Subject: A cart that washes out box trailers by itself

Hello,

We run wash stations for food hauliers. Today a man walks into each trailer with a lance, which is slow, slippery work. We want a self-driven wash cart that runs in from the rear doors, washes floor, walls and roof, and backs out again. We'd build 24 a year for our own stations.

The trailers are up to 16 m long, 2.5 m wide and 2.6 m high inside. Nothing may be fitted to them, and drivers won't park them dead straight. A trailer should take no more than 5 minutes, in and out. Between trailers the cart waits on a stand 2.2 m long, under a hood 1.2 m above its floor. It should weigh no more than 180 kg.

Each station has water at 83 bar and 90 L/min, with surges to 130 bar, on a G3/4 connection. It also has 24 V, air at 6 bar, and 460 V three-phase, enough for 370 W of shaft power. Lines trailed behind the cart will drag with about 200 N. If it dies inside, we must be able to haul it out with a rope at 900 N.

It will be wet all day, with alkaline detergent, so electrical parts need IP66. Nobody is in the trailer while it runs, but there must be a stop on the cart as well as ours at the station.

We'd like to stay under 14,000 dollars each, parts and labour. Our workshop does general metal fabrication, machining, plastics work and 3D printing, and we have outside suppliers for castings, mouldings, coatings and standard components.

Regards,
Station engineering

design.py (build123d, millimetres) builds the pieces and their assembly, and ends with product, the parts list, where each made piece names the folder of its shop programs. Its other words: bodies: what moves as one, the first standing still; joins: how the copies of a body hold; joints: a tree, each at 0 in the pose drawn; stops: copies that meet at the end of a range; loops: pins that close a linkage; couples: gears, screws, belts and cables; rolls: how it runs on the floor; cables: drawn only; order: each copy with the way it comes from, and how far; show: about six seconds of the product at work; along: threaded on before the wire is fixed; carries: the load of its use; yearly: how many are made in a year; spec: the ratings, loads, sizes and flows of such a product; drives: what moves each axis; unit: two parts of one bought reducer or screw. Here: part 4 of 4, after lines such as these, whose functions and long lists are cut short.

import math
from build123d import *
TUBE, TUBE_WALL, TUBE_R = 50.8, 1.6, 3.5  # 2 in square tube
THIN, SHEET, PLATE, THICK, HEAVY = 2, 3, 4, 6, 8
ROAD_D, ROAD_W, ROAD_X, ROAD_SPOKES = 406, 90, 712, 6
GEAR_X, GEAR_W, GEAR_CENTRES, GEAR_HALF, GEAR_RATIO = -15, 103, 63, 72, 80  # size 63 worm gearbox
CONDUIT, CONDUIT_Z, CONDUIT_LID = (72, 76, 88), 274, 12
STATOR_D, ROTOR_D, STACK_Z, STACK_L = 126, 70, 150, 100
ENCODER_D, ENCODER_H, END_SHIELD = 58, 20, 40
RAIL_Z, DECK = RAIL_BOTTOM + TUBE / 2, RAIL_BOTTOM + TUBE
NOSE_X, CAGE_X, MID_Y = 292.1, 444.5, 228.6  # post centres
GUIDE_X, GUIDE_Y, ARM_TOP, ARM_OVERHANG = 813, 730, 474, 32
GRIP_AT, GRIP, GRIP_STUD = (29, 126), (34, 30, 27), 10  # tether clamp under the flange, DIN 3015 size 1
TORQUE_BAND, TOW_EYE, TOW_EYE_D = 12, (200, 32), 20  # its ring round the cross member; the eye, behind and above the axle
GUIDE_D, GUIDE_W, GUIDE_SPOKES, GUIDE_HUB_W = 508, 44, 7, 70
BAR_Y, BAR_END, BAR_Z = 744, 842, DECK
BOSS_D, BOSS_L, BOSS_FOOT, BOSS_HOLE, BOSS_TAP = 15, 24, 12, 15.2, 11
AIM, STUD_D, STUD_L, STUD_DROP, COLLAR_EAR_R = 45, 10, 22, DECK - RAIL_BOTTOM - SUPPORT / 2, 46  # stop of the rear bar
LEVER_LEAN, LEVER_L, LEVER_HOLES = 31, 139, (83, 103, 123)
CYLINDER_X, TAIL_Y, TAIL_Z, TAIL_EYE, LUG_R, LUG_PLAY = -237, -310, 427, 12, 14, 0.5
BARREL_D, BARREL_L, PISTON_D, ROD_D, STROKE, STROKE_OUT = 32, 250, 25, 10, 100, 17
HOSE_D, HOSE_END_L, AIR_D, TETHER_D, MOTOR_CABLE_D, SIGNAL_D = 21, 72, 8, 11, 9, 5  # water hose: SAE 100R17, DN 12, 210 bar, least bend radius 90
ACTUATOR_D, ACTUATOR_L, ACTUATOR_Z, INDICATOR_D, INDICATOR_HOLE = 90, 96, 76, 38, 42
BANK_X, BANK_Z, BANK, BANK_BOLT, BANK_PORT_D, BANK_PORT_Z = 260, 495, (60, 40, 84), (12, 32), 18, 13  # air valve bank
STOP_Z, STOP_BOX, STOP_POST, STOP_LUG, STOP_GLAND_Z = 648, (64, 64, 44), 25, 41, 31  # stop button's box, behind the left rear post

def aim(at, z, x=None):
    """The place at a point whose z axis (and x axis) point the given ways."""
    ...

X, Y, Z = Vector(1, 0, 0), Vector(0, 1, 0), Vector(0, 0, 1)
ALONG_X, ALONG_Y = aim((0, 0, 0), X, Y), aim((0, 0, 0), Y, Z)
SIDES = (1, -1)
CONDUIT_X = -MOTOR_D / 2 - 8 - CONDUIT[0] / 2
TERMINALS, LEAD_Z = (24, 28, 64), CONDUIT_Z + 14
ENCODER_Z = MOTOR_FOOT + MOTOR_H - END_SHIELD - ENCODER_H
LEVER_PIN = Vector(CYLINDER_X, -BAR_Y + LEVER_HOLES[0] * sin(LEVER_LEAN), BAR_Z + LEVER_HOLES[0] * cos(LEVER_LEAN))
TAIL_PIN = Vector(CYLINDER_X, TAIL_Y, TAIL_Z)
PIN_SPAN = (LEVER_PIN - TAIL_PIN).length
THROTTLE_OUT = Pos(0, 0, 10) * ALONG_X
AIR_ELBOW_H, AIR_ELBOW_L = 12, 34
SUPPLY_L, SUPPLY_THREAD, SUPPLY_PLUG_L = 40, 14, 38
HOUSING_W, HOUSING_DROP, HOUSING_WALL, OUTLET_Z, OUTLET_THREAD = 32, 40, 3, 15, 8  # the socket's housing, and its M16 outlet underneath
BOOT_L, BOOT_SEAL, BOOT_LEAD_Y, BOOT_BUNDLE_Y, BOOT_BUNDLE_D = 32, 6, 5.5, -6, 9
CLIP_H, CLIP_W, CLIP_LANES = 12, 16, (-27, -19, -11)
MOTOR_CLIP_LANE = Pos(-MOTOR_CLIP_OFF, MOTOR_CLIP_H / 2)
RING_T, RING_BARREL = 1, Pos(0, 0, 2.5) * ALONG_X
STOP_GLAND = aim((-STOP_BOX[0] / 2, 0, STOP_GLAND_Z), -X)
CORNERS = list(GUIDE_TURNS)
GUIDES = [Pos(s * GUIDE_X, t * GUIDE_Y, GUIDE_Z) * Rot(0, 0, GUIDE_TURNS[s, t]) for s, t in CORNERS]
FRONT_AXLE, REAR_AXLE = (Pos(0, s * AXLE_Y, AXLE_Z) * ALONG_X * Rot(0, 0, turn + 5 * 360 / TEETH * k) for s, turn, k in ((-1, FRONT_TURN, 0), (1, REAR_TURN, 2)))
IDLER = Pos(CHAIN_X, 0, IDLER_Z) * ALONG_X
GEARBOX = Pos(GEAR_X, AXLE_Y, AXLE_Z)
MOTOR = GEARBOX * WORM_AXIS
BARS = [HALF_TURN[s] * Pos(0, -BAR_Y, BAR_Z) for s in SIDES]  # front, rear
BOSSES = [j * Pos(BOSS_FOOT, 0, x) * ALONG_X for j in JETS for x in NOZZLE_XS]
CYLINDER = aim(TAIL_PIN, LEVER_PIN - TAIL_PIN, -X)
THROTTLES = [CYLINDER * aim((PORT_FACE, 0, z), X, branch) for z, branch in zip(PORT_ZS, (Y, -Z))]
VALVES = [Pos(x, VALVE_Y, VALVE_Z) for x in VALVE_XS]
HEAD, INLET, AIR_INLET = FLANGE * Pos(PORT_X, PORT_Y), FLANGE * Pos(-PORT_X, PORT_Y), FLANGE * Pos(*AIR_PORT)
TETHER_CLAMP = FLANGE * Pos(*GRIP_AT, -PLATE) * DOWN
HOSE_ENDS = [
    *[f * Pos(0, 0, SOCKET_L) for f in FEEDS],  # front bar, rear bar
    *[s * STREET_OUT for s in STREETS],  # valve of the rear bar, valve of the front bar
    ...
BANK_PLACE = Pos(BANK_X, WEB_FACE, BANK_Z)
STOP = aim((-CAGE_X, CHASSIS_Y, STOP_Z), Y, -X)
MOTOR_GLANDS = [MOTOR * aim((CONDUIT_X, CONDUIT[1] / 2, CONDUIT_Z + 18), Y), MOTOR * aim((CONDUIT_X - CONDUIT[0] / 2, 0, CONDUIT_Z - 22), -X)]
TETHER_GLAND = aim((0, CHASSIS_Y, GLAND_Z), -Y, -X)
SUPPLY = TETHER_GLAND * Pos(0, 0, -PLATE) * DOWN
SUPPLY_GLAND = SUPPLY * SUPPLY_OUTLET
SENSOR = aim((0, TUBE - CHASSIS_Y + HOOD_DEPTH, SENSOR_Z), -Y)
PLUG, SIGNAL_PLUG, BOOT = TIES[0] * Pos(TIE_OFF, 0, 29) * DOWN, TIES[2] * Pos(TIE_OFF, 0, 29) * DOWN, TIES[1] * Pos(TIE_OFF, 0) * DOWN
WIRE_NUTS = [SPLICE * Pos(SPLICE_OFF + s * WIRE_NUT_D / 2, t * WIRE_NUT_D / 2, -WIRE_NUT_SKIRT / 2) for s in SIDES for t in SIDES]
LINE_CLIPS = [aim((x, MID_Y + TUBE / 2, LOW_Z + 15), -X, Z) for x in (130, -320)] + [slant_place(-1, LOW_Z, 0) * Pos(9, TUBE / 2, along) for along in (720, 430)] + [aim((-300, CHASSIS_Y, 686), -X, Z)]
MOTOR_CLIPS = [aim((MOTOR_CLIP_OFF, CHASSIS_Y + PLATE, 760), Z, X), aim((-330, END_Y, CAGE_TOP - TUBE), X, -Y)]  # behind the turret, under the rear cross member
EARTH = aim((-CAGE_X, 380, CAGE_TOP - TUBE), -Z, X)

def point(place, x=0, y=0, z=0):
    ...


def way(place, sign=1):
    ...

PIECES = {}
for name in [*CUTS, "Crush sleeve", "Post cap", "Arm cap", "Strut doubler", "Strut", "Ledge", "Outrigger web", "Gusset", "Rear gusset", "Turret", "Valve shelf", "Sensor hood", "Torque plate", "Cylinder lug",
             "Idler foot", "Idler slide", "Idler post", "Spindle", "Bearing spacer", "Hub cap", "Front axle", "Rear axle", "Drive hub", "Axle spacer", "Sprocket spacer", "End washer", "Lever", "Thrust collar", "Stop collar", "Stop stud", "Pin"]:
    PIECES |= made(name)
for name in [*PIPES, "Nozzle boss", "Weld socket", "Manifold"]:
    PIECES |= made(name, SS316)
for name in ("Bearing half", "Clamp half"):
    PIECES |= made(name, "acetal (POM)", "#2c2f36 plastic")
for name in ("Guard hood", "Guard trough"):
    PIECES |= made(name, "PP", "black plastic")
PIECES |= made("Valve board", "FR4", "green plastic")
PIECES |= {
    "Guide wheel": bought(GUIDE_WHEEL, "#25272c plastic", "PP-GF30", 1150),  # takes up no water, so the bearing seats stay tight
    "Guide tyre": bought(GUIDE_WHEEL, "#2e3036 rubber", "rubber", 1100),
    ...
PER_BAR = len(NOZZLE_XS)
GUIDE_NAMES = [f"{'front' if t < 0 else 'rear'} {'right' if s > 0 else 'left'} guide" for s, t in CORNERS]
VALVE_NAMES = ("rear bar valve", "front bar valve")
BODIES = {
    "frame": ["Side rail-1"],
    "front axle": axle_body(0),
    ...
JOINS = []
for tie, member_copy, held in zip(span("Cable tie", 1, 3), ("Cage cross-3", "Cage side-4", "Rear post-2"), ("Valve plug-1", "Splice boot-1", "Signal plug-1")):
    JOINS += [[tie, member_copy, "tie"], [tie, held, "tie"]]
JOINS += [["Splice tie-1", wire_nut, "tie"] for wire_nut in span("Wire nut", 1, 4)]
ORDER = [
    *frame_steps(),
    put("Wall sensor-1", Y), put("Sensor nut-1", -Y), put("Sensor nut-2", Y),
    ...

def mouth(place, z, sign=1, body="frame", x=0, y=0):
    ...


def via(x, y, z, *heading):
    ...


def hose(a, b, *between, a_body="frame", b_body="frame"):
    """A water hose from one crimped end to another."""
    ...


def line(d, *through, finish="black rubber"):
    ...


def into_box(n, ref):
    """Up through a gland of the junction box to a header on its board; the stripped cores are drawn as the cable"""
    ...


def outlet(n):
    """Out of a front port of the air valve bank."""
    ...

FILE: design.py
def along_frame(lane, forward=1):
    """Through the clips behind the lower cross member and under the left lower rail, toward the front or from it; lane 0, 1, 2 side by side"""
    clips = [mouth(clip, s * end * CLIP_W / 2, s * forward, x=CLIP_LANES[::s][lane], y=CLIP_H / 2) for clip, s in zip(LINE_CLIPS, (1, 1, -1, -1)) for end in (-1, 1)]
    return [*clips[:4], via(-378 - 13 * lane, MID_Y + TUBE / 2 + 7, DECK - 4 + 3 * lane), *clips[4:]][::forward]


def to_cylinder(n):
    branch = THROTTLES[n] * THROTTLE_OUT
    return [mouth(branch, 25, -1, "cylinder"), mouth(branch, 10, -1, "cylinder")]


def out_of_boot(x, y):
    """From the control lead inside the boot and out of the boot's back; x and y: the place in the bundle."""
    return [via(*point(BOOT, x, 0, BOOT_L / 4)), mouth(BOOT, -BOOT_L / 2, -1, x=x, y=BOOT_BUNDLE_Y + y)]


def through_clip(n):
    return [mouth(MOTOR_CLIPS[n] * MOTOR_CLIP_LANE, s * CLIP_W / 2) for s in (-1, 1)]


BOOT_BACK, BOOT_FRONT = (mouth(BOOT, z, y=BOOT_LEAD_Y) for z in (-BOOT_L / 2 - 2, BOOT_L / 2))
BANK_BACK = [BANK_PLACE * aim((0, 0, s * BANK_PORT_Z), Y) for s in SIDES]  # plug, air supply

IN_CLAMP = TETHER_CLAMP * Pos(0, 0, GRIP[2] / 2) * ALONG_Y  # its z points to the cart

# Rails, all from the station (6 A breaker, residual current device, inverter with overload trip) by the screened tether cable (4 x 1.5 + 15 x 0.34 mm2) and the supply plug:
#   460 V three-phase from its inverter, 0.9 A (1.8 A peak) -> supply socket -> motor cable (screened, 4 x 1.5 mm2) -> motor terminals -> stator. The worm holds the cart: no brake.
#     The motor cable is one length, sheathed from the gland of the socket's housing to the gland of the motor's conduit box; no other lead on the cart carries 460 V.
#   earth and screens -> the socket's housing; from there one earth core in the motor cable -> motor terminals, and one in the control lead -> ring terminal on a stud of the cage.
#   24 V and signals -> supply socket -> control lead (19 x 0.34 mm2 and the earth core) -> boot: nine cores to the valve plug, six to the signal plug.
#     Its four spare cores are earthed in the socket's housing, and a wire nut caps each.
#   motor thermostat, and encoder (24 V, 40 mA, A and B) -> motor terminals -> signal lead -> signal plug -> control lead -> tether -> the inverter's trip input and the station's counter.
#     The station counts the way in and slows and stops the way out by it; a switch on its stand, which the cart backs onto, is home. The count also limits the run if the wall's echo is lost.
#   24 V DC, 2 A -> valve plug -> control cable -> valve board J1, fuse 1 A -> wall sensor (J2, 30 mA; its signal returns by J1).
#   24 V behind the stop button (stop cable, J4, first contact) -> air valve bank (J3, 4 x 85 mA), switched by Q1 to Q4 from the station's outputs on J1.
#   The stop button's second contact (J4 -> J1) breaks the station's safety loop, in which the operator's own stop lies too: inverter off (safe torque off), pump off.
#     The water valves spring shut; the tilt valve centres and vents both ends of the cylinder, so the bar stops and can be pushed by hand.
# Air, 6 bar: air tether -> bulkhead elbow -> valve bank -> two valve actuators, and through a throttle each -> both ends of the tilt cylinder.
# Water, 83 bar, from a pump with an unloader: inlet and strainer -> manifold -> head (22 L/min), and through one ball valve each -> front bar or rear bar (54 L/min).
CABLES = [
    hose(4, 1, via(169, 119, 415), via(71, -1, 404), via(-20, -135, 396), via(-89, -284, 383), via(-128, -441, 387), via(-101, -594, 395), via(-1, -708, 389), b_body="front bar"),
    hose(3, 2, via(18, 141, 418), via(-97, 89, 415), via(-216, 138, 409), via(-254, 262, 401), via(-188, 371, 406), via(-85, 442, 416), via(7, 538, 413), via(-10, 679, 400), b_body="rear bar"),
    hose(7, 5, via(-45, 739, 681), via(26, 772, 611), via(83, 760, 528), via(132, 703, 454), via(207, 623, 417)),
    hose(8, 6, via(294, 722, 725), via(364, 736, 649), via(382, 729, 543), via(351, 677, 458), via(313, 596, 420)),
    line(TETHER_D, via(160, 1420, 819), via(112, 1145, 841), via(60, 882, 874), mouth(IN_CLAMP, -GRIP[1] / 2 - 2), mouth(IN_CLAMP, GRIP[1] / 2 + 2), via(29, 674, 894), via(29, 658, 850), via(25, 680, 806), via(18, 722, 792),
         via(10, 760, 812), via(4, 770, 846), via(1, 753, 878), mouth(SUPPLY, SUPPLY_L + SUPPLY_PLUG_L + 26, -1), mouth(SUPPLY, SUPPLY_L + 14, -1)),
    line(MOTOR_CABLE_D, mouth(MOTOR_GLANDS[0], (TERMINALS[1] - CONDUIT[1]) / 2), mouth(MOTOR_GLANDS[0], 28), via(-165, 485, 490), via(-230, 503, 486), via(-320, 522, 504), via(-380, 562, 545), via(-394, 594, 592),  # motor cable
         via(-378, 601, 629), *through_clip(1), via(-220, 606, 644), via(-140, 617, 650), via(-72, 622, 667), via(-20, 622, 702), *through_clip(0),  # under the cross member and behind the turret
         mouth(SUPPLY_GLAND, 28, -1), mouth(SUPPLY_GLAND, -OUTLET_THREAD, -1), via(*point(SUPPLY, 0, -10, 19))),
    line(TETHER_D, mouth(SUPPLY, 20, -1), mouth(TETHER_GLAND, 24), via(-4, 542, 873), via(-58, 510, 800), via(-136, 525, 737), via(-228, 540, 704), via(-315, 540, 699), via(-385, 512, 688), BOOT_BACK, BOOT_FRONT),  # control lead
    *[line(1.5, BOOT_FRONT, mouth(nut, -4), mouth(nut, 10)) for nut in WIRE_NUTS],  # its spare cores
    line(2.5, BOOT_FRONT, via(*point(EARTH, 42, -6, -7)), mouth(EARTH * RING_BARREL, 26, -1), mouth(EARTH * RING_BARREL, 12, -1), finish="#7a9a20 plastic"),
    line(SIGNAL_D, *out_of_boot(0, -2), via(-405, 510, 662), via(-407, 556, 625), mouth(SIGNAL_PLUG, -6), mouth(SIGNAL_PLUG, 18)),
    line(6, mouth(SIGNAL_PLUG, 42), mouth(SIGNAL_PLUG, 66), via(-382, 560, 432), via(-312, 480, 404), via(-262, 402, 440), mouth(MOTOR_GLANDS[1], 26, -1), mouth(MOTOR_GLANDS[1], (TERMINALS[0] - CONDUIT[0]) / 2, -1)),
    *[line(3, via(*point(MOTOR, CONDUIT_X + TERMINALS[0] / 2, y, LEAD_Z), 1, 0, 0), via(*point(MOTOR, -STATOR_D / 2, y, LEAD_Z), 1, 0, 0), via(*point(MOTOR, 16 - STATOR_D / 2, y, STACK_Z + STACK_L + 22), 0, 0, -1)) for y in (-4, 0, 4)],
    line(3, *[via(*point(MOTOR, x, 0, z), 1, 0, 0) for x, z in ((CONDUIT_X + TERMINALS[0] / 2, LEAD_Z + 4), (-STATOR_D / 2, LEAD_Z + 4), (-ENCODER_D / 2, ENCODER_Z + 4))]),
    *[line(3, *out_of_boot(-k / 3, 2), via(-411 - k / 2, 486, 678), via(-411 - k / 2, 508, 696 + k / 2), via(-404 - k / 2, 528, 706 + k / 2), via(-392 - k / 2, 548, 700 + k), via(-366, 550, 672 - k / 3), via(-330, 545, 663 - k), mouth(PLUG, -4, y=k / 3), mouth(PLUG, 16, y=k / 3), finish="#b89a40 plastic") for k in (-5, 5)],
    line(9, mouth(PLUG, 44), mouth(PLUG, 66), via(-160, 538, 680), via(-103, 535, 640), via(-76, 532, 580), via(-24, 512, 484), via(46, 488, 400), via(104, 478, 372), *into_box(0, "J1")),
    line(SIGNAL_D, mouth(SENSOR, -12, -1), mouth(SENSOR, -21, -1), via(-6, -462, 238), via(-60, -475, 266), via(-250, -460, 278), via(-322, -380, 282), *along_frame(1, -1),
         via(186, 330, 335), via(168, 440, 358), *into_box(1, "J2")),
    line(SIGNAL_D, mouth(BANK_BACK[0], -10), mouth(BANK_BACK[0], 12), via(253, 468, 490), via(240, 464, 447), via(227, 458, 410), via(219, 458, 378), via(202, 466, 364), via(186, 474, 375), *into_box(2, "J3")),
    line(SIGNAL_D, mouth(STOP * STOP_GLAND, 9.5 - STOP_BOX[0] / 2), mouth(STOP * STOP_GLAND, 26), *[mouth(LINE_CLIPS[4], s * CLIP_W / 2, -1, x=CLIP_LANES[0], y=CLIP_H / 2) for s in SIDES],
         via(-150, 636, 654), via(-66, 668, 640), via(-42, 676, 590), via(-40, 672, 515), via(10, 640, 448), via(120, 570, 392), via(188, 512, 380), *into_box(3, "J4")),
    line(AIR_D, via(205, 1420, 958), via(134, 950, 960), via(120, 775, 961), via(96, 694, 959), mouth(AIR_INLET * Pos(0, 0, AIR_ELBOW_H) * ALONG_X, AIR_ELBOW_L + 3, -1), mouth(AIR_INLET * Pos(0, 0, AIR_ELBOW_H) * ALONG_X, 14, -1)),
    line(AIR_D, mouth(AIR_INLET, -10, -1), mouth(AIR_INLET, -40, -1), via(-32, 661, 620), via(-32, 658, 525), via(10, 632, 466), via(130, 590, 458), via(240, 550, 474), mouth(BANK_BACK[1], 55, -1), mouth(BANK_BACK[1], -10, -1)),
    *[line(6, *outlet(n), mouth(port, ACTUATOR_D / 2 + 5, -1), mouth(port, ACTUATOR_D / 2 - 6, -1)) for n, port in enumerate(v * aim((0, -20, ACTUATOR_Z), X * s) for v, s in zip(VALVES, SIDES))],
    line(6, *outlet(2), via(252, 360, 435), via(246, 335, 350), via(210, 275, 308), *along_frame(0), via(-340, -195, 283), via(-312, -255, 303), via(-286, -335, 335), *to_cylinder(0)),
    line(6, *outlet(3), via(268, 360, 435), via(262, 330, 355), via(220, 272, 324), *along_frame(2), via(-378, -260, 280), via(-372, -350, 318), via(-322, -420, 385), via(-278, -465, 399), *to_cylinder(1)),
]


def bar_tilt(stroke):
    """The front bar's angle about +x when the rod is so much further out."""
    base, r = Vector(CYLINDER_X, -BAR_Y, BAR_Z) - TAIL_PIN, LEVER_HOLES[0]
    opening = lambda length: math.degrees(math.acos((base.length ** 2 + r ** 2 - length ** 2) / (2 * base.length * r)))
    return opening(PIN_SPAN + stroke) - opening(PIN_SPAN)


def hinge(name, at, axis, moves=None, on="frame", **more):
    return {"name": name, "type": "hinge", "on": on, "moves": moves or name, "at": list(at), "axis": list(axis), **more}


TRAVEL = 500
FULL_OUT, AXLE_TORQUE, AXLE_PEAK, HEAD_SPEED = STROKE - STROKE_OUT, 92, 150, 120
WATER_BAR, SURGE_BAR = 83, 130  # at work; when a valve springs shut
WHEEL_TURN, WALL_TURN = (round(TRAVEL / (math.pi * d) * 360) for d in (ROAD_D, GUIDE_D))

product = {
    "name": "Trailer washout robot",
    "yearly": 24,
    "pieces": PIECES,
    "bodies": BODIES,
    "joins": JOINS,
    "joints": [
        hinge("rear axle", point(REAR_AXLE), X),
        hinge("front axle", point(FRONT_AXLE), X),
        hinge("idler", point(IDLER), X),
        hinge("motor rotor", point(MOTOR), Z),
        *[hinge(name, point(place), Z) for name, place in zip(GUIDE_NAMES, GUIDES)],
        hinge("bar tilt", point(BARS[0]), X, "front bar", range=[math.floor(bar_tilt(-STROKE_OUT)), math.ceil(bar_tilt(FULL_OUT))]),
        hinge("cylinder swing", TAIL_PIN, X, "cylinder", range=[-6, 6]),  # free on its pin; the lever keeps it within this
        {"name": "stroke", "type": "slide", "on": "cylinder", "moves": "rod", "at": point(CYLINDER, z=BARREL_L), "axis": way(CYLINDER), "range": [-STROKE_OUT, FULL_OUT]},
        hinge("rear bar aim", point(BARS[1]), X, "rear bar", range=[-AIM, AIM], holds_by=["Clamp half-2", "Long pipe-2"]),
        hinge("head", point(HEAD), Z, holds_by="load"),  # its own water motor turns it while the pump runs
        *[hinge(name, point(place), Z, range=[0, 90]) for name, place in zip(VALVE_NAMES, VALVES)],
    ],
    "stops": [{"joint": "stroke", "at": at, "between": ["Cylinder rod-1", "Cylinder barrel-1"]} for at in (-STROKE_OUT, FULL_OUT)]
    + [{"joint": "rear bar aim", "at": s * AIM, "between": ["Stop collar-1", "Stop stud-1"]} for s in SIDES],
    "loops": [{"between": ["rod", "front bar"], "at": list(LEVER_PIN), "axis": list(X)}],
    "couples": [
        {"follows": "front axle", "drive": "rear axle", "between": ["Sprocket-1", "Sprocket-2"], "belt": "Chain-1"},
        {"follows": "idler", "drive": "rear axle", "between": ["Idler sprocket-1", "Sprocket-2"], "belt": "Chain-1"},
        {"follows": "motor rotor", "drive": "rear axle", "ratio": GEAR_RATIO, "between": ["Motor rotor-1", "Worm wheel-1"], "unit": True},
    ],
    "rolls": {"along": [0, -1, 0], "wheels": [[f"{'front' if n < 3 else 'rear'} axle", f"Road tyre-{n}"] for n in range(1, 5)], "driven_by": "rear axle"},
    "drives": [
        {"joint": "rear axle", "by": ["Motor stator-1", "Motor rotor-1"], "rated": AXLE_TORQUE, "peak": AXLE_PEAK, "speed": 131},  # 2.02 N m x 80 x 0.57
        {"joint": "stroke", "by": ["Cylinder barrel-1", "Cylinder rod-1"], "rated": 245, "peak": 295, "speed": 100},  # at 6 bar: pull, push
        *[{"joint": name, "by": [f"Valve actuator-{k}", f"Valve ball-{k}"], "rated": 14, "peak": 20, "speed": 180} for k, name in enumerate(VALVE_NAMES, 1)],
    ],
    "cables": CABLES,
    "order": ORDER,
    "show": [  # in along the right wall with the rear bar; the front bar washes out the nose's corner, swings back, and sweeps the floor on the way out along the left wall
        {"move": {"rear bar valve": 90}, "seconds": 0.5},
        {"move": {"rear axle": WHEEL_TURN, "head": 2 * HEAD_SPEED, **{name: WALL_TURN for name, (s, _) in zip(GUIDE_NAMES, CORNERS) if s > 0}}, "seconds": 2, "steady": True},
        {"move": {"stroke": -STROKE_OUT, "front bar valve": 90, "rear bar valve": 0, "head": 2.5 * HEAD_SPEED}, "seconds": 0.5},
        {"move": {"stroke": FULL_OUT, "head": 3.5 * HEAD_SPEED}, "seconds": 1},
        {"move": {"rear axle": 0, "head": 5.5 * HEAD_SPEED, **{name: WALL_TURN for name, (s, _) in zip(GUIDE_NAMES, CORNERS) if s < 0}}, "seconds": 2, "steady": True},
        {"move": {"stroke": 0, "front bar valve": 0}, "seconds": 1},
    ],
    "carries": [{"on": ["Turret-1"], "newtons": 200, "way": [0, 1, 0]}],  # drag of the tethers
    "spec": {
        "grams": 135000,
        "size": [2 * GUIDE_X + GUIDE_D, 2 * GUIDE_Y + GUIDE_D, None],
        "volts": 460,  # for the motor; the tether also brings 24 V for the board
        "watts": 370,
        "ip": 66,
        "mates": [["Water inlet-1", "G3/4"]],
        "loads": [
            {"joint": "rear axle", "newton_metres": AXLE_PEAK},
            {"on": "Guide tyre-1", "newtons": 1000, "way": [-1, 0, 0]},  # the wall skids all four tyres round
            {"on": "Torque plate-1", "newtons": 900, "way": [0, 1, 0], "at": point(GEARBOX, GEAR_W / 2 + PLATE / 2, TOW_EYE[0] + TOW_EYE_D / 2, TOW_EYE[1])},  # a snag, or dragging the cart out
            *[{"in": copy, "bar": SURGE_BAR} for copy in ("Manifold-1", "Long pipe-1", "Long pipe-2")],
        ],
        "work": [{"drive": "stroke", "by": "fluid", "out": "bar tilt", "travel": 70, "newtons": 8000, "rated": 245}],
        "flows": [
            *[{"of": "water", "bar": WATER_BAR, "in": point(HOSE_ENDS[4], z=20), "out": point(HOSE_ENDS[2 + k], z=20), "open": {name: 90}, "shut": {name: 0}, "bore": 9} for k, name in enumerate(VALVE_NAMES)],
            *[{"of": "water", "bar": WATER_BAR, "in": point(HOSE_ENDS[k], z=20), "out": point(BOSSES[PER_BAR * k + 4], z=BOSS_L + 4), "bore": 4} for k in (0, 1)],
        ],
    },
}
